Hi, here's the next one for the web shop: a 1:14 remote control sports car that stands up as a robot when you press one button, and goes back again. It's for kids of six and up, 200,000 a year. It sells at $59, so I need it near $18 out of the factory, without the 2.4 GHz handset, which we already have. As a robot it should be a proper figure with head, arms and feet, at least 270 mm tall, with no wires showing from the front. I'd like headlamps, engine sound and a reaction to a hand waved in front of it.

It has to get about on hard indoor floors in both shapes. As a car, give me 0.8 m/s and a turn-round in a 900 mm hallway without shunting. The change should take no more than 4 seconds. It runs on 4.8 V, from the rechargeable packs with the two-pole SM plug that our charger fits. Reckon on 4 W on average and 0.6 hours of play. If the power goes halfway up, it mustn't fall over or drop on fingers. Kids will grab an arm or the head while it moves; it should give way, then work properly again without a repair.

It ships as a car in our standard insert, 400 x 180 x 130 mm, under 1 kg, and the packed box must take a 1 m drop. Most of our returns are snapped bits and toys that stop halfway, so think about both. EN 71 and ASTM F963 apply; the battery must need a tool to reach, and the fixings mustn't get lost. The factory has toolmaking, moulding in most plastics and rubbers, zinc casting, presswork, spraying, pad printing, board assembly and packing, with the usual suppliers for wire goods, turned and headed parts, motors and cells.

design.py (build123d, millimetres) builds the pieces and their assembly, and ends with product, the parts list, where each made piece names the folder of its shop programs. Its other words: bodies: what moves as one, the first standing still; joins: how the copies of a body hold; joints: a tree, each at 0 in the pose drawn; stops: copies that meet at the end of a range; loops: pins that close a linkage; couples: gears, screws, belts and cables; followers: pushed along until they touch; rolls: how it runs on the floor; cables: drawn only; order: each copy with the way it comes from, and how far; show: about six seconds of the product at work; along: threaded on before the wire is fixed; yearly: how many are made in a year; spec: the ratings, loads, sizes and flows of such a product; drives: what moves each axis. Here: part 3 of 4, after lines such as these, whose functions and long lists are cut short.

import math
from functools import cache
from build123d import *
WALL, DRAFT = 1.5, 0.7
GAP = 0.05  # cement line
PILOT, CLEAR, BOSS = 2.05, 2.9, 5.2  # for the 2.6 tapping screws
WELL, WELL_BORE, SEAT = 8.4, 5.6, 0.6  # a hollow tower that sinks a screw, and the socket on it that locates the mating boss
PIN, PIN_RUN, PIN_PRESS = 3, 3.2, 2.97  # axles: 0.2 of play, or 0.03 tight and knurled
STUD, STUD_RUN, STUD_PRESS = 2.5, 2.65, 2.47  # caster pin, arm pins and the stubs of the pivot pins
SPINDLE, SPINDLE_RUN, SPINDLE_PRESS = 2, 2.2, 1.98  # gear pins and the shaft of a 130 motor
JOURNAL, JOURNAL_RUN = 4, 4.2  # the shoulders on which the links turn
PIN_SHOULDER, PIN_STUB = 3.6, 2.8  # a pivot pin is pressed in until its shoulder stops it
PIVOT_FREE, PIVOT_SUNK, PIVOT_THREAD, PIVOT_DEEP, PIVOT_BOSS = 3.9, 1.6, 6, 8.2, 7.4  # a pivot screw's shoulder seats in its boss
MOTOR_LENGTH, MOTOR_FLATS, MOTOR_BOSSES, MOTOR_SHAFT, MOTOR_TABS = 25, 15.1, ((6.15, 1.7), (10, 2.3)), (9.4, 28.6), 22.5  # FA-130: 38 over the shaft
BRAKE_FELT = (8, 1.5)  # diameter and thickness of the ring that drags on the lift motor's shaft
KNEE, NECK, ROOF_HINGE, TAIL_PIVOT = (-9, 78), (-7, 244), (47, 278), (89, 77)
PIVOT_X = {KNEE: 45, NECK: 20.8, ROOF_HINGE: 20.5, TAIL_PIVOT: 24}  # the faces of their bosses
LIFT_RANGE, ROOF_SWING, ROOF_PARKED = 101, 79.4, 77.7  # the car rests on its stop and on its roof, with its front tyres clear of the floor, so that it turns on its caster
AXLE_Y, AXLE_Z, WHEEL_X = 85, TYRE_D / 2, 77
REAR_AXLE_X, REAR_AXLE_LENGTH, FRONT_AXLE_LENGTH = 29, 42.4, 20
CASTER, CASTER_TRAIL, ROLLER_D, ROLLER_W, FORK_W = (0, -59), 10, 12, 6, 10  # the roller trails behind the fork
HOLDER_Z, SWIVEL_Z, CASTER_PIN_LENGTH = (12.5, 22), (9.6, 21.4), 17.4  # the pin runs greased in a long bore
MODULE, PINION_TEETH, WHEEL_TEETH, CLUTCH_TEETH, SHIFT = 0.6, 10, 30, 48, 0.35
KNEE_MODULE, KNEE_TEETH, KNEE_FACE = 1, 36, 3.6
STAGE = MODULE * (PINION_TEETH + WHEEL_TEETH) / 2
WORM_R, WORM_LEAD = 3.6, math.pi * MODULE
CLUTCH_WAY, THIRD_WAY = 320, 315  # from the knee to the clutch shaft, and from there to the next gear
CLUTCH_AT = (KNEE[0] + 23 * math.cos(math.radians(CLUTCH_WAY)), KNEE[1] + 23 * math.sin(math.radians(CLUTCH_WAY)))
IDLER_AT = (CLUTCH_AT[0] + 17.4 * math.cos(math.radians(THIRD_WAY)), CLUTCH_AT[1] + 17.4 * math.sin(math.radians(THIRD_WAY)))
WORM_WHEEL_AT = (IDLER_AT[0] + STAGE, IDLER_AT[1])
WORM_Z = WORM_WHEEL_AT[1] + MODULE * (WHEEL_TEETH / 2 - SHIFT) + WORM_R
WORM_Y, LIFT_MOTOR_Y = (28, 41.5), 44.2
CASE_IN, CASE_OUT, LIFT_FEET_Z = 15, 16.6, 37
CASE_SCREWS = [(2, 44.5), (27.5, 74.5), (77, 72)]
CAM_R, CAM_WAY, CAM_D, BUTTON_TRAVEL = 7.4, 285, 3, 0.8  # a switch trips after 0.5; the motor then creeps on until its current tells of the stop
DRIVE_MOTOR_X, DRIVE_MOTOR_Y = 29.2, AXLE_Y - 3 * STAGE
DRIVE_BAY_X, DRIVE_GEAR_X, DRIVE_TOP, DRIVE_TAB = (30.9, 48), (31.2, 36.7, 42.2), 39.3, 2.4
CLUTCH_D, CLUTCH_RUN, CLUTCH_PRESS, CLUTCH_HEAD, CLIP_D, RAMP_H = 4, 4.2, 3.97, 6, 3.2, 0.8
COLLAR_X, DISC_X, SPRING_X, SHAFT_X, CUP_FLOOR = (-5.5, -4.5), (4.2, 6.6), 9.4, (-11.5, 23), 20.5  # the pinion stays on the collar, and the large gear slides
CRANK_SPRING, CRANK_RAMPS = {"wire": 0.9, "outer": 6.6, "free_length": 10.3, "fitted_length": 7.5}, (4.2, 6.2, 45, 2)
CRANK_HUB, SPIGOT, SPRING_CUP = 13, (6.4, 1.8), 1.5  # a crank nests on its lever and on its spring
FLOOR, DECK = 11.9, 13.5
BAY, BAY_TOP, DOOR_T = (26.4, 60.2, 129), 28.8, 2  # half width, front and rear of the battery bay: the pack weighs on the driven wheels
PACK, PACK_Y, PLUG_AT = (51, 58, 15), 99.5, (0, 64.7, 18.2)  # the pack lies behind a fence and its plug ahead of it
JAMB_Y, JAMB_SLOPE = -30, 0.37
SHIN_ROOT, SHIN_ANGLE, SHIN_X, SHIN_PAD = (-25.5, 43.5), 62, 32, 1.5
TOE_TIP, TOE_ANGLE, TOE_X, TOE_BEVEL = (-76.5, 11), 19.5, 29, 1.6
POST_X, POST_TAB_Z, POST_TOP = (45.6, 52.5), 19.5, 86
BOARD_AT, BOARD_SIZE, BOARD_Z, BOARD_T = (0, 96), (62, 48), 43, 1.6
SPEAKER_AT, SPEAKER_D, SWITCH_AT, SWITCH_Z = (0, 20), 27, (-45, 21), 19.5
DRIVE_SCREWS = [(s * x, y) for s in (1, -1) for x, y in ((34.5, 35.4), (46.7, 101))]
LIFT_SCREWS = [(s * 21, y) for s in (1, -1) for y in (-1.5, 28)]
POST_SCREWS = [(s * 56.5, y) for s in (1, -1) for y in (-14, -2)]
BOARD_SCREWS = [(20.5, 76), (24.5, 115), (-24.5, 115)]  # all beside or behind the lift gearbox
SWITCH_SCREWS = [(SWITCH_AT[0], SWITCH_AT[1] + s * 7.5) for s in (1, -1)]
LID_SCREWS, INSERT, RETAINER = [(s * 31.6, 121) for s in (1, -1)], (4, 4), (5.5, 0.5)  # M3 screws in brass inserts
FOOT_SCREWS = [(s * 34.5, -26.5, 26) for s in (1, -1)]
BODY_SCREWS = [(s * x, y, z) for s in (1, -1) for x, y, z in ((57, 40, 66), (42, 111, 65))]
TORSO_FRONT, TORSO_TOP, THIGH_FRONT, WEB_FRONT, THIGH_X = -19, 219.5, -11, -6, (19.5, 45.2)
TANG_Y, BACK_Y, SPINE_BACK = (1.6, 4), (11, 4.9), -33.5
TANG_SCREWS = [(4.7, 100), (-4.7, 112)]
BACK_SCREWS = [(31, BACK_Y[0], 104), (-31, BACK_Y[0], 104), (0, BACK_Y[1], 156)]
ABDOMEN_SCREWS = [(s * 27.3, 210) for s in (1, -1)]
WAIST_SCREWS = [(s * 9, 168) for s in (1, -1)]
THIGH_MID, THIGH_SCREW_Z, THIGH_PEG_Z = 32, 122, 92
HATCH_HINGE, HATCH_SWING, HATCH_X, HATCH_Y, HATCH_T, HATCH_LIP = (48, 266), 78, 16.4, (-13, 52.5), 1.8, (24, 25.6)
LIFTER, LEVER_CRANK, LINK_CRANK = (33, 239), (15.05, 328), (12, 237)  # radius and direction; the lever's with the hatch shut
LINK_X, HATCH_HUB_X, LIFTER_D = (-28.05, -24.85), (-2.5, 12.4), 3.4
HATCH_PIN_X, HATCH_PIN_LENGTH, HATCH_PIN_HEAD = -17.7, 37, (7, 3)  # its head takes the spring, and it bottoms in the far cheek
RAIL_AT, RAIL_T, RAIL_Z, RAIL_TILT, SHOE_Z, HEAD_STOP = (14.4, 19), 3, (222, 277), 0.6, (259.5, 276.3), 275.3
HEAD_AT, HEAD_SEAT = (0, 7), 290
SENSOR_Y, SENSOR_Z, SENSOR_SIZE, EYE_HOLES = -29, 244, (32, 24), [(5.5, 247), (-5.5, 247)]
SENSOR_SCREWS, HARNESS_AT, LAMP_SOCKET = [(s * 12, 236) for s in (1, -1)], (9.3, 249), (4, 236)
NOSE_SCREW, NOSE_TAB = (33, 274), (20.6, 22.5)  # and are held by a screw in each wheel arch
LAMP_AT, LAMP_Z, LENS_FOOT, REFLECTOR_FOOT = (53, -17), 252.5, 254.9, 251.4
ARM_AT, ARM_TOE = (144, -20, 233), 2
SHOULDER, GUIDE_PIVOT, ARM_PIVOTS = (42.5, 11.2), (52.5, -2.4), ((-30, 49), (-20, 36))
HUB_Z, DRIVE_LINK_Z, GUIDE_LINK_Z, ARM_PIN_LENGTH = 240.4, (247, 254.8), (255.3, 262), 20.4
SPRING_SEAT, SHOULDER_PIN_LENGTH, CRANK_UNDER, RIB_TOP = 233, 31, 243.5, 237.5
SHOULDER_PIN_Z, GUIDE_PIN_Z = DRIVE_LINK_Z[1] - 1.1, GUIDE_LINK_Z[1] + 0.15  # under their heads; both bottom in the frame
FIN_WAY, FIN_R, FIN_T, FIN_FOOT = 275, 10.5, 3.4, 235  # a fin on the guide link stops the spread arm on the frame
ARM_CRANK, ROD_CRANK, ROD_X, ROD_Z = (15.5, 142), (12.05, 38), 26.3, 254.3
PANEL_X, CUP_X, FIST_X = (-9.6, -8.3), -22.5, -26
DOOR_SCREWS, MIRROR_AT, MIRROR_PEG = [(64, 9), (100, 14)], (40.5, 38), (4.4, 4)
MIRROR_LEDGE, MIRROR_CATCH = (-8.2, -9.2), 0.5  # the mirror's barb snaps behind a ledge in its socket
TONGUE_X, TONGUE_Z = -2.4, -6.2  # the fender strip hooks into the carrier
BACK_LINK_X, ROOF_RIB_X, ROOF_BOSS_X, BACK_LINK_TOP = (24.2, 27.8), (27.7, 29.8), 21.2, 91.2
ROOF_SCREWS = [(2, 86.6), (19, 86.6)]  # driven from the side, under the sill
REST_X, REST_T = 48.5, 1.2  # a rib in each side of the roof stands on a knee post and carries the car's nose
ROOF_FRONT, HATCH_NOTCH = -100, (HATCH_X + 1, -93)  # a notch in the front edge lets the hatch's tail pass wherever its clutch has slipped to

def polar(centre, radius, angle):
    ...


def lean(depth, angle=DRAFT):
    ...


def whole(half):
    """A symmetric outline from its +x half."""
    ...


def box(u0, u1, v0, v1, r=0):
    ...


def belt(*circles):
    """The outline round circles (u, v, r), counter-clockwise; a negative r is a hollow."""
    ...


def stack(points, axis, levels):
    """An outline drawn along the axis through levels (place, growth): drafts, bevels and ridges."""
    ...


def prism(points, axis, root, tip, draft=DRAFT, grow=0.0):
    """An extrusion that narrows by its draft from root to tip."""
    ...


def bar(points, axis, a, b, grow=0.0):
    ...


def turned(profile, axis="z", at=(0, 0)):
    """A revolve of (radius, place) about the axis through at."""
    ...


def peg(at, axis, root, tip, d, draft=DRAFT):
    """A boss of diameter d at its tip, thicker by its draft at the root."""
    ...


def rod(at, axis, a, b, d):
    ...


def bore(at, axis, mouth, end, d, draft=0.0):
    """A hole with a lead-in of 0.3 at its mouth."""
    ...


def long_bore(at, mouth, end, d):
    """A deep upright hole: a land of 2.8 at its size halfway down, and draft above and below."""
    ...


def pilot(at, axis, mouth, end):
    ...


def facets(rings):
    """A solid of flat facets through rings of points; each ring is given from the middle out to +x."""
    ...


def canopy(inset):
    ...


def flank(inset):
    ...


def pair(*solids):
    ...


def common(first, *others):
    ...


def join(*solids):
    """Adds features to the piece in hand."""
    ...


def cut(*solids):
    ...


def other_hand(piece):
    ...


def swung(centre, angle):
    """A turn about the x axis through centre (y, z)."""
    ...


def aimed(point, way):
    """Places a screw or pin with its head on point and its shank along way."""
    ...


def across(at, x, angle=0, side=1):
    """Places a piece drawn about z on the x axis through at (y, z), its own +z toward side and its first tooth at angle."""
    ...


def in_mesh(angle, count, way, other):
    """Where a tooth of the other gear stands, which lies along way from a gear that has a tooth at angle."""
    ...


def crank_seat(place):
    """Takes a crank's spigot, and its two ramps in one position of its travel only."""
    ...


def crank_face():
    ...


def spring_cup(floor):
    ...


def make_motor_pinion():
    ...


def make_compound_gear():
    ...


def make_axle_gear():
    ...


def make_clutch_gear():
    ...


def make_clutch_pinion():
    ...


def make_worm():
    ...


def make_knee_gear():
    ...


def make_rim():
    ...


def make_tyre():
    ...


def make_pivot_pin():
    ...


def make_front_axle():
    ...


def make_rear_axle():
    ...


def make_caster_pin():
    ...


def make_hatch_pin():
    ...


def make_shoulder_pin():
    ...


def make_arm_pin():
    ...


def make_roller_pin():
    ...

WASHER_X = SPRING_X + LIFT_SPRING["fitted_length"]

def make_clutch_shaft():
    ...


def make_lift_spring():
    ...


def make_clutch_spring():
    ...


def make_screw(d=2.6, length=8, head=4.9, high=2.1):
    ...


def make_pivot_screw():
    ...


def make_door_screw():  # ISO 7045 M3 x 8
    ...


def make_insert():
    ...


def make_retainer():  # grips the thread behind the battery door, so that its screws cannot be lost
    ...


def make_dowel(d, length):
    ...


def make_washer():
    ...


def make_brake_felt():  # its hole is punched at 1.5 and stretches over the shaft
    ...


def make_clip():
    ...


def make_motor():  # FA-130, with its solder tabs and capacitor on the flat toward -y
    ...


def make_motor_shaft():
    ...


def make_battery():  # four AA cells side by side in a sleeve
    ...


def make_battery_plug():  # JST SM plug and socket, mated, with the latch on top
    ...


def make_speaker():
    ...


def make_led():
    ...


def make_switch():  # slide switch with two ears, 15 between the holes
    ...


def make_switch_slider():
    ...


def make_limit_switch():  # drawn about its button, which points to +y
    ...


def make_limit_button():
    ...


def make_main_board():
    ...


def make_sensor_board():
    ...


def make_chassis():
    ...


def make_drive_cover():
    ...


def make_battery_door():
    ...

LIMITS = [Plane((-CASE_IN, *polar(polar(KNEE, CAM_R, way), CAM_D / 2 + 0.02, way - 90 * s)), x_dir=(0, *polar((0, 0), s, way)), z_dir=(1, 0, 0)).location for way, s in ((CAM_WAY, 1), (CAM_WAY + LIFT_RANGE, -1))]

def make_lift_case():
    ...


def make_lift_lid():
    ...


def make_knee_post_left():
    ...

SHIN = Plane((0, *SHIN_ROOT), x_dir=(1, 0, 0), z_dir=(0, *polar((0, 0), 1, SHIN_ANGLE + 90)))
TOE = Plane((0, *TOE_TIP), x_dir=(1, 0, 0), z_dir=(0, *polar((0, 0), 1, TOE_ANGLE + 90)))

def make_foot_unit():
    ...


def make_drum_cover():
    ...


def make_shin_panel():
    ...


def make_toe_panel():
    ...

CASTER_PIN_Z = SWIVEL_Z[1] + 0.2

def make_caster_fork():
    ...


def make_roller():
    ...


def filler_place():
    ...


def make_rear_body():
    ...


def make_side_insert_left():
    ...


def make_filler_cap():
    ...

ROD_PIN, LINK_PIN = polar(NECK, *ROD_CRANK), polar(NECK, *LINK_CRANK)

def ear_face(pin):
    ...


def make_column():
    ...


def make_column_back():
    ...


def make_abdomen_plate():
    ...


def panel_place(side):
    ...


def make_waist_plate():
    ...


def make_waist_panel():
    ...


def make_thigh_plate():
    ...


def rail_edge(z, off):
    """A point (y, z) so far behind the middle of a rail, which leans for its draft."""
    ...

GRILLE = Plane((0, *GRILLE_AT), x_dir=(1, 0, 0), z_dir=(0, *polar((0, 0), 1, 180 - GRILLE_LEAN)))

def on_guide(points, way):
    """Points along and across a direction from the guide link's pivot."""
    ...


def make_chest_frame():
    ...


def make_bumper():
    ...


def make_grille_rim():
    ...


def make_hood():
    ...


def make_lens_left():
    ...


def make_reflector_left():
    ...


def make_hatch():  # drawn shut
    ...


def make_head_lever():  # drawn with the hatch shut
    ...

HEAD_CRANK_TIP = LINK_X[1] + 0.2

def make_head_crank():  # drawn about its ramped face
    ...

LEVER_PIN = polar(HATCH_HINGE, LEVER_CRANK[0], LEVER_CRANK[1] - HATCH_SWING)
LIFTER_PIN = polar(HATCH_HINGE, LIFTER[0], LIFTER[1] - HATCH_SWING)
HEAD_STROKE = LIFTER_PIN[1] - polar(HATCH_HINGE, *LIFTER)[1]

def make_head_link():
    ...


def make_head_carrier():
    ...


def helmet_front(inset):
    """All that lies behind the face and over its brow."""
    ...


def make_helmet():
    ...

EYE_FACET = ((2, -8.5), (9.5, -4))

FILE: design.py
def face_form(inset):
    (x0, y0), (x1, y1) = EYE_FACET
    rings = [[(0, -5.5, 273.6), (3, -5, 273.6), (6, -2.5, 273.5), (7.4, 1, 273.3)], [(0, -8, 274.6), (3.5, -7.3, 274.6), (7.5, -3.5, 276), (9, 1, 276)],
             [(0, -9.2, 280), (3.6, -8.6, 280), (8.6, -4, 281), (10.3, 1, 281)], [(0, -8.4, 281), (3.6, -7.9, 281), (8.8, -4, 282), (10.5, 1, 282)],
             [(0, -11, 283.5), (3, -9.3, 284.5), (9.5, -4.5, 286), (11.2, 1, 286)], [(0, -9.3, 288.5), (x0, y0, 288.8), (x1, y1, 291), (11.5, 1, 292)],
             [(0, -9.3, 290.5), (x0, y0, 291.5), (x1, y1, 296), (11.5, 1, 296.5)], [(0, -12.3, 290.9), (2.5, -11.2, 292.3), (10.2, -5.5, 296.8), (12, 1, 297.8)],
             [(0, -12, 294.5), (2.5, -10.9, 295.7), (10, -5, 300.4), (11.5, 1, 301.5)], [(0, -11, 298), (2.2, -10, 299), (9.2, -4.6, 303), (10.8, 1, 304)]]
    if inset:
        rings = [[(0, -5.5, 275.6), (5.8, -2.4, 276), (6.6, 2, 275.4)], [(0, -6.8, 281), (7.4, -2.8, 282), (8.8, 2, 282)], [(0, -7.8, 293), (8, -2.8, 296), (9.6, 2, 296)], [(0, -7.4, 296.2), (7.6, -2.8, 298.8), (9.2, 2, 301.2)]]
    return facets(rings)


def make_face():
    with BuildPart() as part:
        join(face_form(0))
        cut(face_form(WALL), helmet_front(-GAP))
        join(common(bar([(-11.6, 294), (-10.4, 302, 12), (-6, 309, 8), (-0.2, 311.3), (-0.2, 301), (-8, 296.5), (-9, 294)], "x", -3, 3), prism(box(-1.3, 1.3, 290, 315), "y", 0, -13, 1)))  # crest
    return part.part


def make_eye():
    with BuildPart() as part:
        with BuildSketch():
            Polygon((0.6, 0.6), (7.6, 2.5), (8.2, 6.5), (0.6, 2.6), align=None)
        extrude(amount=0.5, both=True)
    return part.part


def eye_place(side):
    (x0, y0), (x1, y1) = EYE_FACET
    way = Vector(side * (x1 - x0), y1 - y0, 0).normalized()
    return Plane((side * x0, y0, 288.8), x_dir=way, z_dir=way.cross(Vector(0, 0, 1))).location * Pos(0, 0, side * 0.53)


# ---------------------------------------------------------------- arms, drawn about the middle of the front wheel's outer face
def arm_place(side):
    return Pos(side * ARM_AT[0], *ARM_AT[1:]) * Rot(0, 0, side * ARM_TOE)


ELBOW, GUIDE_END = (tuple((arm_place(1) * Pos(*p)).position)[:2] for p in ARM_PIVOTS)
CRANK_PIN = polar(SHOULDER, *ARM_CRANK)
ROD_ENDS = ((ROD_X, *ROD_PIN), (*CRANK_PIN, ROD_Z))
ROD_LENGTH = math.dist(*ROD_ENDS)
SHELVES = (DRIVE_LINK_Z[0] - ARM_AT[2] - 0.1, GUIDE_LINK_Z[1] - ARM_AT[2] + 0.1)
ARM_PIN_Z = SHELVES[1] + 2.5


def link_eye(at, d, split, low, high):
    """A hub that drafts both ways from the parting."""
    levels = [(d / 2 - lean(low - split), low)] * (low < split) + [(d / 2, split)] + [(d / 2 - lean(high - split), high)] * (high > split)
    return turned([(0, low), *levels, (0, high)], "z", at)


def pin_bore(at):
    """Runs on an arm pin; each half of the mould forms one end."""
    ends = (DRIVE_LINK_Z[0], GUIDE_LINK_Z[1])
    return [bore(at, "z", end, sum(ends) / 2, STUD_RUN) for end in ends]


def make_drive_link_left():
    low, high = DRIVE_LINK_Z
    with BuildPart() as part:
        join(prism(belt((*SHOULDER, 2.1), (*ELBOW, 2)), "z", low, high), link_eye(SHOULDER, CRANK_HUB, low, low, high), link_eye(ELBOW, 5.8, low, low, GUIDE_LINK_Z[1]))
        cut(rod(SHOULDER, "z", high, SHOULDER_PIN_Z, CLUTCH_HEAD + 0.4), bore(SHOULDER, "z", SHOULDER_PIN_Z, low, CLUTCH_RUN), *crank_seat(crank_place(1)), *pin_bore(ELBOW))
    return part.part


def crank_place(side):
    return Pos(side * SHOULDER[0], SHOULDER[1], DRIVE_LINK_Z[0]) * Rot(0, 0, 90 + side * (ARM_CRANK[1] - 90))


CRANK_SLOPE = [(0, CRANK_UNDER - DRIVE_LINK_Z[0]), (8.5, CRANK_UNDER - DRIVE_LINK_Z[0]), (12.4, 1.8)]  # it rises over the head link


def make_arm_crank():  # drawn about its ramped face
    pin, eye = (ARM_CRANK[0], 0), CRANK_SLOPE[-1][1]
    floor, under, top = (z - DRIVE_LINK_Z[0] for z in (SPRING_SEAT + CRANK_SPRING["fitted_length"], CRANK_UNDER, ROD_Z - PIN_SHOULDER / 2))
    with BuildPart() as part:
        join(peg((0, 0), "z", under, 0, CRANK_HUB), peg((0, 0), "z", under, floor - SPRING_CUP, 9.4), link_eye(pin, 6.2, eye, eye, top), *crank_face())
        join(common(bar([*CRANK_SLOPE, (pin[0], eye), (pin[0], top - 0.3), (11.8, top - 0.3), (6.8, -0.5), (0, -0.5)], "y", -5, 5), prism(belt((0, 0, 4), (*pin, 2.2)), "z", under, top)))
        cut(spring_cup(floor), bore((0, 0), "z", floor, SPIGOT[1], CLUTCH_RUN + 0.1, 0.52), bore(pin, "z", top, eye, STUD_PRESS))
    return part.part


def make_drive_link_right():
    return other_hand(make_drive_link_left())


GUIDE_WAY = math.degrees(math.atan2(GUIDE_END[1] - GUIDE_PIVOT[1], GUIDE_END[0] - GUIDE_PIVOT[0]))


def over_fin():
    """What the upper half of the mould takes off the guide link's fin."""
    place = Pos(*GUIDE_PIVOT) * Rot(0, 0, FIN_WAY)
    return place * bar([(FIN_R + 1, HUB_Z + 2), (FIN_R + 1, 270), (4.35, 270), (4.7, 252)], "y", -0.4, FIN_T + 0.4)


def make_guide_link_left():
    (low, high), end = GUIDE_LINK_Z, math.dist(GUIDE_PIVOT, GUIDE_END)
    outline = [(1.5, -3), (9.5, 4.5, 4), (24, 4.5), (end - 9, 2.9, 3), (end - 1, -1.6), (end + 1, 1.4), (end - 7.5, 6.9, 4), (20, 11.7, 30), (5.5, 11.7, 4), (-3.2, 2)]  # cranked round the hood and the wheel housing
    pocket = [(1.2, 4.4), (4.2, 2.1), (8.6, 6.2), (24, 6.2), (44, 5.5), (44, 7.3), (20, 10), (6.4, 10)]
    fin = lambda inner: on_guide(box(inner, FIN_R, -0.15, FIN_T + 0.15), FIN_WAY)
    with BuildPart() as part:
        join(prism(on_guide(outline, GUIDE_WAY), "z", high, low), link_eye(GUIDE_PIVOT, 8.6, high, HUB_Z + 0.05, high), link_eye(GUIDE_END, 5.8, high, DRIVE_LINK_Z[0], high))
        join(prism(fin(2), "z", high, HUB_Z + 0.05, 0.52) - over_fin(), prism(fin(4.6), "z", high, FIN_FOOT, 0.52) & bar(box(0, 90, -30, 30), "z", FIN_FOOT, HUB_Z + 1))
        cut(*(prism(on_guide(pocket, GUIDE_WAY), "z", face, face + deep, 1) for face, deep in ((low, 2.5), (high, -2.5))))
        cut(*(long_bore(GUIDE_PIVOT, face, (HUB_Z + high) / 2, CLUTCH_D + 0.14) for face in (HUB_Z, high)), *pin_bore(GUIDE_END))
    return part.part


def make_guide_link_right():
    return other_hand(make_guide_link_left())


ROD_EYE = [(JOURNAL_RUN / 2, 0), (JOURNAL_RUN / 2 + 0.4, 1.1), (3.1, 1.1), (3.6, 0.5), (3.6, -0.5), (3.1, -1.1), (JOURNAL_RUN / 2 + 0.4, -1.1)]


def make_pushrod():  # its waisted eyes rock on their pins
    with BuildPart() as part:
        join(turned(ROD_EYE, "x"), turned(ROD_EYE, "z", (0, ROD_LENGTH)), turned([(0, 3), (1, 3), (1.4, 6), (1.4, ROD_LENGTH - 6), (1, ROD_LENGTH - 3), (0, ROD_LENGTH - 3)], "y"))
    return part.part


def rod_place(side):
    start, end = (Vector(side * x, y, z) for x, y, z in ROD_ENDS)
    way = (end - start).normalized()
    level = way.cross(Vector(0, 0, 1)).normalized()
    return Plane(start, x_dir=level, z_dir=level.cross(way)).location


def door_rear(z):
    """The door's rear edge, which shuts 1.2 ahead of the jamb."""
    return 103.3 + JAMB_SLOPE * z


CUP = [(-31, -7.5), (31, -7.5), (31, 31, 31), (-31, 31, 31)]
FIST = [(-24, -6.5, 1), (-15, -6.5), (-13, -5), (6, -5), (9, -6.5), (27, -6.5), (27, 5), (9, 7.5), (6, 6), (-13, 6), (-15, 10), (-24, 10, 1)]
SILL = [(30.5, -14), (door_rear(-10.5), -10.5), (door_rear(4.6), 4.6), (30.5, -0.3)]


def carrier_hollows():
    """What the outer half of the mould forms: the wheel's room and the back of the fist."""
    wheel = stack([(-29.3, -20), (29.3, -20), (29.3, 29.3, 29.3), (-29.3, 29.3, 29.3)], "x", [(1, 0.15), (CUP_X + WALL + 1.3, -0.1), (CUP_X + WALL, -1.4)])
    return [wheel, prism(FIST, "x", CUP_X + WALL + 0.1, FIST_X + WALL, 2, -1.5) - prism(box(-3.2, 3.2, -9, 9), "x", FIST_X, -18)]


def tongue_room():
    """Behind the lip that holds the foot of the door's fender strip."""
    return prism(box(-36, -31.6, TONGUE_Z - 0.4, -2), "x", PANEL_X[0], TONGUE_X + 0.1)


def sill_room():
    return prism(SILL, "x", PANEL_X[0], -2.4, 1, -WALL)


def arm_pin_hole(at):
    return bore(at, "z", ARM_PIN_Z + 0.1, SHELVES[0] - 3, STUD_PRESS)


def make_wheel_carrier_left():
    mid = PANEL_X[0]
    shelf = [(mid + 0.5, 14), (mid + 0.5, 55), (-34, 53.4, 3), (-34, 44, 3), (CUP_X + 0.5, 30), (CUP_X + 0.5, 14.2)]
    with BuildPart() as part:
        join(stack(CUP, "x", [(-3.2, -0.1), (mid, 0), (CUP_X + 2.2, -0.15), (CUP_X, -2.3)]), prism(FIST, "x", CUP_X + 2.2, FIST_X, 6, 0.2))
        join(bar([(20, -7), (30.5, -7), *SILL[:2], (door_rear(34) - 2, 34), (8, 34), (8, 20)], "x", *PANEL_X), prism(SILL, "x", mid, -0.8), prism([*SILL[:2], (door_rear(-8.5), -8.5), (30.7, -12)], "x", -1, 1.4, 3))
        join(prism([(-34.4, -14.5), (-30.6, -14.5), (-29.8, -3.2), (-34.4, -3.2)], "x", mid, 0))
        for z0, z1 in ((SHELVES[0] - 2.6, SHELVES[0]), (SHELVES[1], SHELVES[1] + 2.6)):
            join(common(bar(shelf, "z", 0, 40), prism(box(0, 70, z0, z1), "x", mid + 0.6, -40, 0.52)))
        join(prism(box(52.7, 54.5, SHELVES[0] - 1, SHELVES[1] + 1), "x", mid + 0.6, -28, 0.52))  # ties the shelves together
        cut(*carrier_hollows(), tongue_room(), sill_room(), *(bar(box(-25, -16, z - 0.3, z + 0.3), "x", FIST_X - 1, FIST_X + 0.4) for z in (-2.4, 1.7, 5.8)))
        join(peg((0, 0), "x", FIST_X + 1, -18, 6.4), turned([(3.3, FIST_X + 0.5), (3.4, FIST_X - 0.7), (4.2, FIST_X - 0.7), (4.5, FIST_X + 0.5)], "x"))
        join(*(peg(p, "x", FIST_X + 0.5, FIST_X - 0.45, 2, 20) for p in ((-17.5, 8), (-21, -4.5), (24, 3.3))), prism(box(-5, 3, 5, 9.5, 1), "x", CUP_X + 0.5, FIST_X - 0.6, 4))  # studs and thumb
        join(*(prism(box(10, 25.5, z - 0.7, z + 0.7), "x", FIST_X + 0.5, FIST_X - 0.5, 15) for z in (-4, -0.5)))  # ribs of the forearm
        cut(bore((0, 0), "x", FIST_X, -17, PIN_RUN), *(rod(p, "x", mid - 1, -7, CLEAR) for p in DOOR_SCREWS), *(arm_pin_hole(p) for p in ARM_PIVOTS))
    return part.part


def make_wheel_carrier_right():
    return other_hand(make_wheel_carrier_left())


DOOR_OUTLINE = [(-35, -2.9), (-29.6, -2.9), (-29.6, 29.6, 29.5), (29.6, 29.6, 29.5), (29.6, 0), (door_rear(5), 5), (door_rear(48), 48), (7, 48), (4, 41), (-3, 35.6, 12), (-24, 28.6, 28), (-35, 11, 30)]
DOOR_PLAN = [(-16, -50), (-16, 10), (-10, 50), (-9.5, 130), (10, 130), (10, -50)]


def door_room(inset):
    """Behind the skin, less the fender strip's returned edge and the rib round the wheel housing."""
    rib = prism(CUP, "x", 3, PANEL_X[1] + 0.2, grow=2.6) - prism(CUP, "x", PANEL_X[1], 3, grow=0.35)
    return flank(inset) - prism([(-40, -5), (-32, -5), (-32, 7), (-28, 16), (-22.6, 22.6), (-16, 28), (-9, 31), (-9, 45), (-40, 45)], "x", 3, -5.5) - rib

def make_door_left():
    seam = [(35, -1), (35.6, -1), (36, 27, 30), (25, 44), (24.2, 44), (35.4, 26.8, 29.6)]
    arch = [(32.4, 0), (33, 0), (33, 33, 32.5), (-4, 33), (-4, 32.4), (32.4, 32.4, 31.9)]
    socket = box(*(at + s * size / 2 for at, size in zip(MIRROR_AT, MIRROR_PEG) for s in (-1, 1)))
    with BuildPart() as part:
        join(common(flank(0), prism(DOOR_OUTLINE, "x", -17, 3, 0.55, 0.1), bar(DOOR_PLAN, "z", -5, 43.7)))
        cut(door_room(WALL), *(bar(p, "x", -12, 3) - flank(0.3) for p in (seam, arch, box(-36, -20, 16.7, 17.3), box(36.6, 56, 11.7, 12.3))), rod((104, 32), "x", -6, 3, 5.5) - flank(0.5))
        join(*(common(peg(p, "x", 2, PANEL_X[1], BOSS), flank(0.8)) for p in DOOR_SCREWS), common(prism(socket, "x", 2, -9.4, grow=1.5), flank(0.8)))
        join(prism(box(-34.7, -32, TONGUE_Z, -2), "x", -5.5, TONGUE_X))
        outer, inner = MIRROR_LEDGE
        cut(*(pilot(p, "x", PANEL_X[1], -1.1) for p in DOOR_SCREWS), bar(socket, "x", outer, 3, GAP), bar(socket, "x", -12, inner, GAP), bar(socket, "x", inner - 0.5, outer + 0.5, -MIRROR_CATCH))
    return part.part


def make_door_right():
    return other_hand(make_door_left())


def make_mirror():  # drawn flat: x outward, y up from its keyed and barbed peg
    wide, high = (size / 2 for size in MIRROR_PEG)
    (outer, inner), key = MIRROR_LEDGE, box(-high, high, -wide, wide)
    stalk = [(outer + GAP, -high), (-3, -high), (-1.6, 1.5, 2), (-2.6, 8.5), (-7.6, 8.5), (-6.8, 4.2), (-5.8, high), (outer + GAP, high)]
    with BuildPart() as part:
        join(bar(stalk, "z", -wide, wide), stack(belt((-7.6, 9.9, 2.8), (1.8, 9.3, 2.6), (-3.4, 9.7, 3.8)), "z", [(-2.3, -1.6), (-1.7, -0.6), (0, 0), (1.7, -0.6), (2.3, -1.6)]))
        join(bar(key, "x", inner - 0.3, outer + 0.3, -MIRROR_CATCH - GAP))  # the neck that passes the ledge
        join(prism(key, "x", inner - GAP, inner - 2, 25))  # the barb
    return part.part


# ---------------------------------------------------------------- roof and back links, drawn shut
ROOF_OPEN = swung(TAIL_PIVOT, -ROOF_SWING)
HINGE_SHUT = tuple((ROOF_OPEN.inverse() * Pos(0, *ROOF_HINGE)).position)[1:]
ROOF_SILL = [(-130, 72.3), (-10, 72.3), (-2.6, 92.4), (20, 91), (90, 84.8), (90, 50), (-130, 50)]
EAR_TIP = (HINGE_SHUT[0] - 4.1, HINGE_SHUT[1] + 4.1)
ROOF_EAR = [(*EAR_TIP, 4), (-100.4, EAR_TIP[1], 2), (-100.2, 80.4), (-90, 85.6), (-92, 80), (-98.5, 68, 6), (EAR_TIP[0], HINGE_SHUT[1] - 4.1, 4)]
ROOF_GUSSET = [(-97, 72), (-88, 80), (-72, 96), (-72, 110), (-97, 110)]
ROOF_EAR_X = (20.7, 24.2)


def roof_holes():
    return pair(*(rod(p, "x", ROOF_RIB_X[0] - 0.3, ROOF_RIB_X[1] + 0.3, CLEAR) for p in ROOF_SCREWS), bore(HINGE_SHUT, "x", ROOF_EAR_X[1], 20, JOURNAL_RUN))


def make_roof():
    plan = whole([(*HATCH_NOTCH, 1.5), (HATCH_NOTCH[0], ROOF_FRONT), (75, ROOF_FRONT), (75, 72), (46, 72), (40, 77, 8), (26, 79, 12), (12, 69, 6), (0, 75, 5)])
    with BuildPart() as part:
        join(common(canopy(0), prism(plan, "z", 71, 115, 0.55)))
        join(*pair(prism(box(48, 55, 16.5, 23, 1), "z", 88, 94.5)))  # lugs on the side edges
        cut(bar(ROOF_SILL, "x", -90, 90), canopy(WALL))
        cut(bar(whole([(50, -95, 4), (40, -58, 5)]), "z", 75, 115) - canopy(0.3))  # windscreen
        join(*pair(common(prism([(17, -6, 2), (31, -6, 2), (29, 44, 3), (20, 44, 3)], "z", 95, 112, 3), canopy(-1.6)) - canopy(0.8)))  # air scoops
        join(*pair(bar([(28.4, -98.6), (28.4, -101), (38, -101), (46, -112, 2), (50, -111, 2), (57.6, -100), (57.6, -98.6)], "z", 72.3, 73.9),
                   common(bar([(-100.2, 72.3), (-98.4, 72.3), (-98.1, 90), (-100, 90)], "x", 20, 70), prism(box(28, 58, -110, -90), "z", 90, 70), canopy(0.8))))  # dashboard corners, which shut under the hood
        join(*pair(common(bar(ROOF_EAR, "x", 18, 28), prism(box(*ROOF_EAR_X, -130, -80), "z", 88, 66, 0.55, 0.1))))
        join(*pair(common(bar(ROOF_GUSSET, "x", 18, 28), prism(box(21.5, 23.4, -100, -60), "z", 100, 70, 0.55), canopy(0.8))))
        (y0, z), (y1, _) = ROOF_SCREWS
        brace = [(23, BACK_LINK_TOP + GAP), (ROOF_RIB_X[0] + 0.6, BACK_LINK_TOP + GAP), (ROOF_RIB_X[0] + 0.6, z - 2), (ROOF_RIB_X[1], z - 2), (37, 104), (37, 110), (23, 110)]
        rib, across_it = prism(box(*ROOF_RIB_X, y0 - 4, y1 + 4), "z", 106, z - 3.6, 0.52, 0.05), common(bar(brace, "y", y0, y1), prism(box(20, 40, (y0 + y1) / 2 - 0.8, (y0 + y1) / 2 + 0.8), "z", 106, 80, 0.52))
        join(*pair(common(rib, canopy(0.8)), common(across_it, canopy(0.8))))  # carry the back links
        rest = common(prism(box(REST_X, 70, KNEE[0] - REST_T / 2, KNEE[0] + REST_T / 2), "z", 100, 80, 0.52), canopy(0.8))
        join(*pair(common(rest, swung(TAIL_PIVOT, ROOF_SWING - ROOF_PARKED) * bar(box(-20, 0, POST_TOP, 110), "x", 0, 70))))  # stand on the knee posts
        cut(*roof_holes())
    return part.part


def make_back_link_left():
    (y, z), top = ROOF_SCREWS[0], BACK_LINK_TOP
    outline = [(94.6, 80.6, 4.2), (87, 52.5, 5), (72, 52.5, 5), (53.5, 61.5, 30), (27.5, z - 4.8, 12), (y - 4, z - 4.4, 3), (y - 4, top, 1), (32.5, top, 10), (60, 70.2, 30), (75, 61.5, 2), (80, 61.5, 2), (85.6, 83, 4.2)]
    with BuildPart() as part:
        join(prism(outline, "x", *BACK_LINK_X), *(peg(p, "x", BACK_LINK_X[0] + 0.5, ROOF_BOSS_X, BOSS) for p in ROOF_SCREWS))
        cut(bore(TAIL_PIVOT, "x", BACK_LINK_X[1], BACK_LINK_X[0], JOURNAL_RUN), *(pilot(p, "x", BACK_LINK_X[1], 20) for p in ROOF_SCREWS))
    return part.part


def make_back_link_right():
    return other_hand(make_back_link_left())


# ---------------------------------------------------------------- assembly
SIDES = (("left", 1), ("right", -1))
UP, DOWN, FORE, AFT = (0, 0, 1), (0, 0, -1), (0, -1, 0), (0, 1, 0)
HATCH_OPEN = swung(HATCH_HINGE, -HATCH_SWING)
CASTER_PLACE = Pos(*CASTER, 0)
SWITCH_PLACE = Pos(*SWITCH_AT, SWITCH_Z)
SENSOR_PLACE = Plane((0, SENSOR_Y + BOARD_T, SENSOR_Z), x_dir=(1, 0, 0), z_dir=FORE).location

# Where the first tooth of each gear stands, so that all are in mesh
CLUTCH_TURN = in_mesh(CLUTCH_WAY + 5, KNEE_TEETH, CLUTCH_WAY, PINION_TEETH)
IDLER_TURN = in_mesh(CLUTCH_TURN, CLUTCH_TEETH, THIRD_WAY, PINION_TEETH)
WORM_WHEEL_TURN = in_mesh(IDLER_TURN, WHEEL_TEETH, 0, PINION_TEETH)
TOP_TOOTH_Y = WORM_WHEEL_AT[0] - math.radians((WORM_WHEEL_TURN - 84) % 12 - 6) * MODULE * WHEEL_TEETH / 2
WORM_PLACE = Plane((0, WORM_Y[1], WORM_Z), x_dir=UP, z_dir=FORE).location * Rot(0, 0, -360 * (WORM_Y[1] - TOP_TOOTH_Y) / WORM_LEAD)
LIFT_MOTOR_PLACE = Plane((0, LIFT_MOTOR_Y, WORM_Z), x_dir=(1, 0, 0), z_dir=FORE).location
DRIVE_TURNS = [0]
for _ in range(3):
    DRIVE_TURNS.append(in_mesh(DRIVE_TURNS[-1], PINION_TEETH, 0, WHEEL_TEETH))
DRIVE_AXES = [(DRIVE_MOTOR_Y + k * STAGE, AXLE_Z) for k in range(4)]


def mirrored(point, side):
    return (side * point[0], *point[1:])


def on_arm(side, point):
    return tuple((arm_place(side) * Pos(*mirrored(point, side))).position)


SCREW_PLACES = {
    "drive": [aimed((*p, AXLE_Z + DRIVE_TAB), DOWN) for p in DRIVE_SCREWS],
    "case": [aimed((SEAT + WALL, *p), (-1, 0, 0)) for p in CASE_SCREWS],
    "lift": [aimed((*p, LIFT_FEET_Z + 2.21), DOWN) for p in LIFT_SCREWS],
    "board": [aimed((*p, BOARD_Z + BOARD_T), DOWN) for p in BOARD_SCREWS],
    "posts": [aimed((*p, POST_TAB_Z + 1.97), DOWN) for p in POST_SCREWS],
    "feet": [aimed((x, y, z - WALL), UP) for x, y, z in FOOT_SCREWS],
    "body": [aimed((x, y, z - WALL), UP) for x, y, z in BODY_SCREWS],
    "tang": [aimed((x, TANG_Y[1] - 0.02, z), FORE) for x, z in TANG_SCREWS],
    "back": [aimed((x, y + WALL, z), FORE) for x, y, z in BACK_SCREWS],
    "torso": [aimed((x, TORSO_FRONT + WALL, z), FORE) for x, z in ABDOMEN_SCREWS + WAIST_SCREWS],
    "thighs": [aimed((s * THIGH_MID, THIGH_FRONT + WALL, THIGH_SCREW_Z), FORE) for _, s in SIDES],
    "sensor": [aimed((x, SENSOR_Y + BOARD_T, z), FORE) for x, z in SENSOR_SCREWS],
    "head": [aimed((*HEAD_AT, HEAD_SEAT - WALL), UP)],
    **{f"{side} nose": [aimed((s * NOSE_TAB[1], *NOSE_SCREW), (-s, 0, 0))] for side, s in SIDES},
    **{f"{side} door": [arm_place(s) * aimed((s * PANEL_X[0], *p), (s, 0, 0)) for p in DOOR_SCREWS] for side, s in SIDES},
    **{f"{side} roof": [ROOF_OPEN * aimed((s * (ROOF_RIB_X[1] - 0.11), *p), (-s, 0, 0)) for p in ROOF_SCREWS] for side, s in SIDES},
}

if __name__ == "__main__":
    screw, small_screw, pivot_screw, door_screw, pin = make_screw(), make_screw(2.2, 6.5, 4.2, 1.8), make_pivot_screw(), make_door_screw(), make_pivot_pin()
    motor, shaft, pinion, compound, axle_gear = make_motor(), make_motor_shaft(), make_motor_pinion(), make_compound_gear(), make_axle_gear()
    rim, tyre, rear_axle, front_axle = make_rim(), make_tyre(), make_rear_axle(), make_front_axle()
    gear_pin, long_pin, arm_pin, threaded_insert = make_dowel(SPINDLE, 20), make_dowel(SPINDLE, 30), make_arm_pin(), make_insert()
    shin_panel, toe_panel, filler_cap, waist_panel, thigh_plate = make_shin_panel(), make_toe_panel(), make_filler_cap(), make_waist_panel(), make_thigh_plate()
    limit_switch, limit_button, led, eye, pushrod, wing_mirror = make_limit_switch(), make_limit_button(), make_led(), make_eye(), make_pushrod(), make_mirror()
    retainer, spring, arm_crank, shoulder_pin = make_retainer(), make_clutch_spring(), make_arm_crank(), make_shoulder_pin()
    post, insert, lens, reflector = make_knee_post_left(), make_side_insert_left(), make_lens_left(), make_reflector_left()
    drive_link, guide_link, carrier, door, back_link = make_drive_link_left(), make_guide_link_left(), make_wheel_carrier_left(), make_door_left(), make_back_link_left()
    here, sides = Location(), (1, -1)
    wheels = [across((AXLE_Y, AXLE_Z), WHEEL_X, 54, s) for s in sides] + [arm_place(s) * across((0, 0), 0, 62, s) for s in sides]
    motors = [*(across(DRIVE_AXES[0], DRIVE_MOTOR_X, -90 * s, s) for s in sides), LIFT_MOTOR_PLACE]
    filler = filler_place()
    link_way = math.degrees(math.atan2(LEVER_PIN[1] - LINK_PIN[1], LEVER_PIN[0] - LINK_PIN[0]))
    assembly = Compound(children=[
        here * make_chassis(),  # Chassis-1
        here * make_drive_cover(),  # Drive cover-1
        here * make_battery_door(),  # Battery door-1
        Pos(0, PACK_Y, FLOOR + 7.55) * make_battery(),  # Battery pack-1
        Pos(*PLUG_AT) * make_battery_plug(),  # Battery plug-1
        Pos(*SPEAKER_AT, DECK) * make_speaker(),  # Speaker-1
        SWITCH_PLACE * make_switch(),  # Power switch-1
        SWITCH_PLACE * make_switch_slider(),  # Switch slider-1
        Pos(*BOARD_AT, BOARD_Z) * make_main_board(),  # Main board-1
        *[place * motor for place in motors],  # Motor
        *[place * shaft for place in motors],  # Motor shaft
        *[across(DRIVE_AXES[0], DRIVE_GEAR_X[0] + 0.3, DRIVE_TURNS[0], s) * pinion for s in sides],  # Motor pinion
        *[across(DRIVE_AXES[k + 1], DRIVE_GEAR_X[k], DRIVE_TURNS[k + 1], s) * compound for s in sides for k in (0, 1)],  # Compound gear
        across(WORM_WHEEL_AT, -2.5, WORM_WHEEL_TURN) * compound,  # Compound gear-5
        across(IDLER_AT, 2.3, IDLER_TURN) * compound,  # Compound gear-6
        *[across(DRIVE_AXES[3], DRIVE_GEAR_X[2], DRIVE_TURNS[3], s) * axle_gear for s in sides],  # Axle gear
        *[across(DRIVE_AXES[k], DRIVE_BAY_X[0] - 1.45, 0, s) * gear_pin for s in sides for k in (1, 2)],  # Gear pin
        *[across(at, -CASE_IN) * long_pin for at in (WORM_WHEEL_AT, IDLER_AT)],  # Lift gear pin
        *[across(DRIVE_AXES[3], REAR_AXLE_X, 0, s) * rear_axle for s in sides],  # Rear axle
        *[place * rim for place in wheels],  # Rim
        *[place * tyre for place in wheels],  # Tyre
        here * make_lift_case(),  # Lift case-1
        here * make_lift_lid(),  # Lift lid-1
        WORM_PLACE * make_worm(),  # Worm-1
        LIFT_MOTOR_PLACE * Pos(0, 0, -MOTOR_LENGTH - MOTOR_BOSSES[1][1] - BRAKE_FELT[1]) * make_brake_felt(),  # Brake felt-1
        across(CLUTCH_AT, 0, CLUTCH_TURN) * make_clutch_gear(),  # Clutch gear-1
        across(CLUTCH_AT, 0, CLUTCH_TURN) * make_clutch_pinion(),  # Clutch pinion-1
        across(CLUTCH_AT, 0) * make_clutch_shaft(),  # Clutch shaft-1
        across(CLUTCH_AT, SPRING_X) * make_lift_spring(),  # Lift spring-1
        across(CLUTCH_AT, WASHER_X) * make_washer(),  # Washer-1
        across(CLUTCH_AT, WASHER_X + 0.8) * make_clip(),  # E-clip-1
        here * make_knee_gear(),  # Knee gear-1
        *[place * limit_switch for place in LIMITS],  # Limit switch
        *[place * Pos(0, out, 0) * limit_button for place, out in zip(LIMITS, (0, BUTTON_TRAVEL))],  # Limit button
        here * post,  # Left knee post-1
        here * other_hand(post),  # Right knee post-1
        here * make_foot_unit(),  # Foot unit-1
        here * make_drum_cover(),  # Drum cover-1
        *[SHIN.location * Pos(s * SHIN_X, 0, SHIN_PAD - 0.2) * shin_panel for s in sides],  # Shin panel
        *[TOE.location * Pos(s * TOE_X, 0, -0.2) * toe_panel for s in sides],  # Toe panel
        CASTER_PLACE * make_caster_fork(),  # Caster fork-1
        Pos(*CASTER, CASTER_PIN_Z) * make_caster_pin(),  # Caster pin-1
        CASTER_PLACE * across((CASTER_TRAIL, ROLLER_D / 2), 0) * make_roller(),  # Roller-1
        CASTER_PLACE * across((CASTER_TRAIL, ROLLER_D / 2), -FORK_W / 2) * make_roller_pin(),  # Roller pin-1
        here * make_rear_body(),  # Rear body-1
        here * insert,  # Left side insert-1
        here * other_hand(insert),  # Right side insert-1
        *[Plane(mirrored(tuple(filler.origin), s), z_dir=mirrored(tuple(filler.z_dir), s)).location * Pos(0, 0, 0.2) * filler_cap for s in sides],  # Filler cap
        here * make_column(),  # Column-1
        here * make_column_back(),  # Column back-1
        here * make_abdomen_plate(),  # Abdomen plate-1
        here * make_waist_plate(),  # Waist plate-1
        *[panel_place(s) * waist_panel for s in sides],  # Waist panel
        *[Pos(s * THIGH_MID, 0, 0) * thigh_plate for s in sides],  # Thigh plate
        here * make_chest_frame(),  # Chest frame-1
        here * make_bumper(),  # Bumper-1
        GRILLE.location * make_grille_rim(),  # Grille rim-1
        here * make_hood(),  # Hood-1
        here * lens,  # Left lens-1
        here * other_hand(lens),  # Right lens-1
        here * reflector,  # Left reflector-1
        here * other_hand(reflector),  # Right reflector-1
        *[Pos(s * LAMP_AT[0], LAMP_AT[1], LAMP_Z) * led for s in sides],  # Headlamp LED
        SENSOR_PLACE * make_sensor_board(),  # Sensor board-1
        here * make_head_carrier(),  # Head carrier-1
        here * make_helmet(),  # Helmet-1
        here * make_face(),  # Face-1
        *[eye_place(s) * eye for s in sides],  # Eye
        HATCH_OPEN * make_head_lever(),  # Head lever-1
        HATCH_OPEN * make_hatch(),  # Hatch-1
        across(HATCH_HINGE, HATCH_HUB_X[0], LEVER_CRANK[1] - HATCH_SWING) * make_head_crank(),  # Head crank-1
        aimed((HATCH_PIN_X, *HATCH_HINGE), (1, 0, 0)) * make_hatch_pin(),  # Hatch pin-1
        across([(a + b) / 2 for a, b in zip(LINK_PIN, LEVER_PIN)], LINK_X[0], link_way) * make_head_link(),  # Head link-1
        here * drive_link,  # Left drive link-1
        here * other_hand(drive_link),  # Right drive link-1
        here * guide_link,  # Left guide link-1
        here * other_hand(guide_link),  # Right guide link-1
        *[crank_place(s) * arm_crank for s in sides],  # Arm crank
        *[place * spring for place in (*(Pos(*mirrored(SHOULDER, s), SPRING_SEAT) for s in sides), across(HATCH_HINGE, HATCH_PIN_X))],  # Clutch spring
        *[Pos(*mirrored(at, s), z) * shoulder_pin for at, z in ((SHOULDER, SHOULDER_PIN_Z), (GUIDE_PIVOT, GUIDE_PIN_Z)) for s in sides],  # Shoulder pin
        *[rod_place(s) * pushrod for s in sides],  # Pushrod
        arm_place(1) * carrier,  # Left wheel carrier-1
        arm_place(-1) * other_hand(carrier),  # Right wheel carrier-1
        arm_place(1) * door,  # Left door-1
        arm_place(-1) * other_hand(door),  # Right door-1
        *[arm_place(s) * Plane((0, *MIRROR_AT), x_dir=(s, 0, 0), z_dir=(0, -s, 0)).location * wing_mirror for s in sides],  # Mirror
        *[arm_place(s) * aimed((s * (FIST_X - 0.2), 0, 0), (s, 0, 0)) * front_axle for s in sides],  # Front axle
        *[Pos(*on_arm(s, (*p, ARM_PIN_Z))) * arm_pin for s in sides for p in ARM_PIVOTS],  # Arm pin
        ROOF_OPEN * make_roof(),  # Roof-1
        ROOF_OPEN * back_link,  # Left back link-1
        ROOF_OPEN * other_hand(back_link),  # Right back link-1
        *[aimed((s * (x + PIVOT_FREE), *at), (-s, 0, 0)) * pivot_screw for at, x in PIVOT_X.items() for s in sides],  # Pivot screw
        *[aimed((s * (ear_face(ROD_PIN) + PIN_SHOULDER), *ROD_PIN), (-s, 0, 0)) * pin for s in sides],  # Pivot pin
        *[aimed((*mirrored(CRANK_PIN, s), ROD_Z + PIN_SHOULDER / 2), DOWN) * pin for s in sides],  # Pivot pin
        *[aimed((x - PIN_SHOULDER, *at), (1, 0, 0)) * pin for x, at in ((-ear_face(LINK_PIN), LINK_PIN), (HEAD_CRANK_TIP, LEVER_PIN))],  # Pivot pin
        *[aimed((*p, FLOOR + RETAINER[1] + 0.1), UP) * threaded_insert for p in LID_SCREWS],  # Insert
        *[Pos(*p, FLOOR) * retainer for p in LID_SCREWS],  # Retainer
        *[aimed((*p, FLOOR - DOOR_T), UP) * door_screw for p in LID_SCREWS],  # Door screw
        *[aimed((*p, SWITCH_Z + 0.5), DOWN) * small_screw for p in SWITCH_SCREWS],  # Switch screw
        *[place * screw for places in SCREW_PLACES.values() for place in places],  # Screw
    ])


def copies(name, *numbers):
    return [f"{name}-{n}" for n in numbers or (1,)]


def made(finish, *names, material="ABS", **more):
    return {name: {"folder": name.lower().replace(" ", "_"), "material": material, "finish": finish, **more} for name in names}


def joint(name, on, moves, at, axis=(1, 0, 0), type="hinge", **more):
    return {"name": name, "type": type, "on": on, "moves": moves, "at": list(at), "axis": list(axis), **more}


def gears(follows, drive, ratio, follower, driver):
    return {"follows": follows, "drive": drive, "ratio": ratio, "between": [follower, driver]}


def put(names, way=UP, travel=40, **more):
    return {"put": names if isinstance(names, list) else [names], "from": list(way), "travel": travel, **more}


def along(names, *moves):
    return {"put": names if isinstance(names, list) else [names], "path": [list(move) for move in moves]}


def rolled_in(name, mate):
    """A gear is set against the pinion at mate, and rolls down it into its seats."""
    return {**along(name, (0, 1.5, 0.5), (0, 0, 30)), "turn": {"at": [0, mate[0] + MODULE * PINION_TEETH / 2, mate[1]], "axis": OUT, "angle": 18}}


def group(name, first, *steps):
    return {"group": name, "steps": [{"put": first if isinstance(first, list) else [first]}, *steps]}


def screws(*sets):
    uses = [name for name, places in SCREW_PLACES.items() for _ in places]
    return [f"Screw-{n}" for n, name in enumerate(uses, 1) if name in sets]


def turned_way(place, way):
    return tuple(round(v, 5) for v in (place * Pos(*way)).position - place.position)


BLACK, RED, SILVER, WHITE = "#1b1b1e plastic", "#b5182b paint", "#d2d5d9 paint", "white plastic"
MOTOR, SWITCH, LIMIT = "130 brushed DC motor 4.8 V 0.6 A, with a knurled shaft, 100 nF across it and a 0.75 A resettable fuse in its end cap", "panel slide switch 6 V 3 A", "miniature limit switch 5 V 0.1 A, 1.5 of travel"
OUT, IN = (1, 0, 0), (-1, 0, 0)

pieces = {
    **made(BLACK, "Chassis", "Drive cover", "Battery door", "Lift case", "Lift lid", "Left knee post", "Right knee post", "Foot unit", "Rim", "Column", "Column back", "Chest frame", "Bumper", "Helmet", "Hatch", "Head lever",
              "Left wheel carrier", "Right wheel carrier", "Left back link", "Right back link"),
    **made("#141416 gloss plastic", "Rear body", "Roof"),
    **made(RED, "Left side insert", "Right side insert", "Abdomen plate", "Waist panel", "Thigh plate"),
    **made(RED, "Hood", "Left door", "Right door", inside=BLACK),
    **made(SILVER, "Drum cover", "Shin panel", "Toe panel", "Filler cap", "Waist plate", "Grille rim", "Left reflector", "Right reflector", "Face"),
    **made("clear", "Left lens", "Right lens", material="PC"),
    **made("#d8281c plastic", "Eye", material="PC"),
    **made(WHITE, "Motor pinion", "Compound gear", "Axle gear", "Worm", "Clutch gear", "Clutch pinion", "Caster fork", "Roller", material="acetal (POM)"),
    **made(BLACK, "Head carrier", "Head crank", "Head link", "Arm crank", "Pushrod", "Left drive link", "Right drive link", "Left guide link", "Right guide link", material="acetal (POM)"),
    **made("#3a3a3d plastic", "Knee gear", material="PA6"),
    **made("#2c2c2e rubber", "Tyre", "Mirror", material="TPE"),
    **made("nickel", "Pivot pin", "Front axle", "Rear axle", "Clutch shaft", "Caster pin", "Arm pin", "Roller pin", "Hatch pin", "Shoulder pin", material="cold-heading steel C10C"),
    **made("steel", "Lift spring", "Clutch spring", material="spring steel"),
    **made("green", "Main board", "Sensor board", material="FR4"),
    "Motor": {"bought": MOTOR, "material": "steel", "finish": "zinc steel", "grams": 15},
    "Motor shaft": {"bought": MOTOR, "material": "steel", "finish": "steel", "grams": 0.8},
    "Battery pack": {"bought": "NiMH battery pack 4 x AA 4.8 V 700 mAh, with its own resettable fuse and lead", "material": "steel", "finish": "#2f8a46 plastic", "grams": 76},
    "Battery plug": {"bought": "JST SM plug and socket, 2 poles, keyed, 3 A", "material": "PA6", "finish": BLACK, "grams": 1},
    "Brake felt": {"bought": "self-adhesive nylon felt ring 8 x 1.5, hole 1.5", "material": "PA6", "finish": WHITE, "grams": 0.02},
    "Speaker": {"bought": "speaker 27 mm 8 ohm 0.5 W", "material": "steel", "finish": "zinc steel", "grams": 5},
    "Power switch": {"bought": SWITCH, "material": "steel", "finish": "zinc steel", "grams": 1},
    "Switch slider": {"bought": SWITCH, "material": "PA6", "finish": BLACK, "grams": 0.2},
    "Limit switch": {"bought": LIMIT, "material": "PA6", "finish": BLACK, "grams": 0.2},
    "Limit button": {"bought": LIMIT, "material": "PA6", "finish": WHITE, "grams": 0.02},
    "Headlamp LED": {"bought": "LED 3", "finish": "clear"},
    "Gear pin": {"bought": "ISO2338 2x20"},
    "Lift gear pin": {"bought": "ISO2338 2x30"},
    "Washer": {"bought": "ISO7089 M4"},
    "E-clip": {"bought": "DIN6799 3.2"},
    "Screw": {"bought": "TAPPING 2.6x8", "finish": "blackened steel"},
    "Switch screw": {"bought": "TAPPING 2.2x6.5"},
    "Door screw": {"bought": "ISO7045 M3x8", "finish": "blackened steel"},
    "Insert": {"bought": "INSERT M3x4", "finish": "brass"},
    "Retainer": {"bought": "nylon retaining washer for M3 screws, 5.5 x 0.5", "material": "PA6", "finish": WHITE, "grams": 0.01},
    "Pivot screw": {"bought": "shoulder tapping screw 2.6 x 6, shoulder 4 x 5.5", "material": "steel", "finish": "zinc steel", "grams": 1.1,
                    "threads": [{"male": True, "d": 2.6, "pitch": -1.17, "from": [0, 0, -PIVOT_FREE - PIVOT_SUNK], "to": [0, 0, -PIVOT_FREE - PIVOT_SUNK - PIVOT_THREAD]}]},
}

# Each overload clutch is listed as one body; overloaded, its ramps ride out of their notches and its halves turn apart
bodies = {
    "base": ["Chassis-1"],
    "column": ["Column-1", "Column back-1", "Knee gear-1", "Abdomen plate-1", "Waist plate-1", *copies("Waist panel", 1, 2), *copies("Thigh plate", 1, 2), *copies("Pivot screw", 1, 2), *copies("Pivot pin", 1, 2, 5),
               *screws("tang", "back", "torso", "thighs")],
    "chest": ["Chest frame-1", "Bumper-1", "Grille rim-1", "Hood-1", "Left lens-1", "Right lens-1", "Left reflector-1", "Right reflector-1", *copies("Headlamp LED", 1, 2), "Sensor board-1",
              "Hatch pin-1", *copies("Pivot screw", 3, 4, 5, 6), *copies("Shoulder pin", 1, 2, 3, 4), *screws("sensor", "left nose", "right nose")],
    "head": ["Head carrier-1", "Helmet-1", "Face-1", *copies("Eye", 1, 2), *screws("head")],
    "hatch": ["Head lever-1", "Hatch-1", "Head crank-1", "Clutch spring-3", "Pivot pin-6"],
    "head link": ["Head link-1"],
    "roof": ["Roof-1", "Left back link-1", "Right back link-1", *screws("left roof", "right roof")],
    "clutch": ["Clutch gear-1", "Clutch pinion-1", "Clutch shaft-1", "Lift spring-1", "Washer-1", "E-clip-1"],
    "idler": ["Compound gear-6"],
    "worm wheel": ["Compound gear-5"],
    "lift rotor": ["Motor shaft-3", "Worm-1"],
    "caster": ["Caster fork-1", "Roller pin-1", "Caster pin-1"],
    "roller": ["Roller-1"],
    "slider": ["Switch slider-1"],
    "up button": ["Limit button-1"],
    "down button": ["Limit button-2"],
}
joins = [
    *([name, "Foot unit-1", "glue"] for name in ("Drum cover-1", *copies("Shin panel", 1, 2), *copies("Toe panel", 1, 2))),
    *([name, "Rear body-1", "glue"] for name in ("Left side insert-1", "Right side insert-1", *copies("Filler cap", 1, 2))),
    *([name, "Hood-1", "glue"] for name in ("Left lens-1", "Right lens-1", "Left reflector-1", "Right reflector-1")),
    *([name, "Waist plate-1", "glue"] for name in copies("Waist panel", 1, 2)),
    *([name, "Face-1", "glue"] for name in ("Helmet-1", *copies("Eye", 1, 2))),
    *([name, "Lift case-1", "glue"] for name in copies("Limit switch", 1, 2)),
    ["Brake felt-1", "Motor-3", "glue"], ["Speaker-1", "Chassis-1", "glue"], ["Grille rim-1", "Bumper-1", "glue"], ["Hood-1", "Bumper-1", "glue"], ["Hatch-1", "Head lever-1", "glue"],
    *([name, "Column-1", "press"] for name in copies("Pivot pin", 1, 2, 5)),
    *([name, "Chest frame-1", "press"] for name in ("Hatch pin-1", *copies("Shoulder pin", 1, 2, 3, 4))),
    *([name, "Chassis-1", "press"] for name in copies("Insert", 1, 2)),
    ["Pivot pin-6", "Head crank-1", "press"], ["Caster pin-1", "Caster fork-1", "press"],
    ["Worm-1", "Motor shaft-3", "press"], ["Roller pin-1", "Caster fork-1", "press"], ["E-clip-1", "Clutch shaft-1", "snap"],
    *([f"Tyre-{n}", f"Rim-{n}", "snap"] for n in (1, 2, 3, 4)),  # stretched over the flange onto two keys
]

joints = [
    joint("lift", "base", "column", (0, *KNEE), range=[0, LIFT_RANGE]),
    joint("chest", "column", "chest", (0, *NECK), range=[-104.6, 0]),
    joint("roof", "base", "roof", (0, *TAIL_PIVOT), range=[0, ROOF_PARKED]),
    joint("hatch", "chest", "hatch", (0, *HATCH_HINGE), range=[0, HATCH_SWING + 0.2]),
    joint("head link", "column", "head link", (sum(LINK_X) / 2, *LINK_PIN)),
    joint("head", "chest", "head", (0, *rail_edge(sum(SHOE_Z) / 2, 0)), (0, *polar((0, 0), 1, 90 - RAIL_TILT)), "slide", range=[-HEAD_STROKE - 0.1, 0]),
    joint("clutch", "base", "clutch", (0, *CLUTCH_AT)),
    joint("idler", "base", "idler", (6, *IDLER_AT)),
    joint("worm wheel", "base", "worm wheel", (0, *WORM_WHEEL_AT)),
    joint("lift rotor", "base", "lift rotor", (0, LIFT_MOTOR_Y, WORM_Z), AFT),
    joint("caster", "base", "caster", (*CASTER, sum(SWIVEL_Z) / 2), UP),
    joint("roller", "caster", "roller", (0, CASTER[1] + CASTER_TRAIL, ROLLER_D / 2)),
    joint("power", "base", "slider", (*SWITCH_AT, SWITCH_Z), AFT, "slide", range=[0, 3], holds_by=["Switch slider-1", "Power switch-1"]),
    joint("up limit", "base", "up button", (LIMITS[0] * Pos(0, -1.5, 1.8)).position, turned_way(LIMITS[0], AFT), "slide", range=[0, BUTTON_TRAVEL]),
    joint("down limit", "base", "down button", (LIMITS[1] * Pos(0, -1.5, 1.8)).position, turned_way(LIMITS[1], AFT), "slide", range=[-BUTTON_TRAVEL, 0]),
]
loops = [
    {"between": ["roof", "chest"], "at": [0, *ROOF_HINGE], "axis": OUT},
    {"between": ["head link", "hatch"], "at": [sum(LINK_X) / 2, *LEVER_PIN], "axis": OUT},
    {"between": ["head", "hatch"], "type": "slot", "at": [3.6, *LIFTER_PIN], "axis": OUT, "along": AFT},
]
couples = [
    gears("clutch", "lift", -KNEE_TEETH / PINION_TEETH, "Clutch pinion-1", "Knee gear-1"),
    gears("idler", "clutch", -CLUTCH_TEETH / PINION_TEETH, "Compound gear-6", "Clutch gear-1"),
    gears("worm wheel", "idler", -WHEEL_TEETH / PINION_TEETH, "Compound gear-5", "Compound gear-6"),
    gears("lift rotor", "worm wheel", WHEEL_TEETH, "Worm-1", "Compound gear-5"),
]
# Motors: 1.5 mN m at 0.6 A and 8,500 rpm behind their bridges, which hold them to 0.9 A or 2.5 mN m. Wheels: 27:1 at 73%, 0.9 m/s.
# Lift: 1,555:1 at 27%, less 0.12 mN m for the felt ring on the motor's shaft, against 0.45 N m of weight and 0.06 of friction; the clutch limits the peak. Gears, lift clutch and caster pin are greased at assembly (silicone grease, NLGI 2).
drives = [{"joint": "lift", "by": ["Motor-3", "Motor shaft-3"], "rated": 0.58, "peak": 0.8, "speed": 33, "brake": True}]  # the worm locks itself, and the felt ring helps it
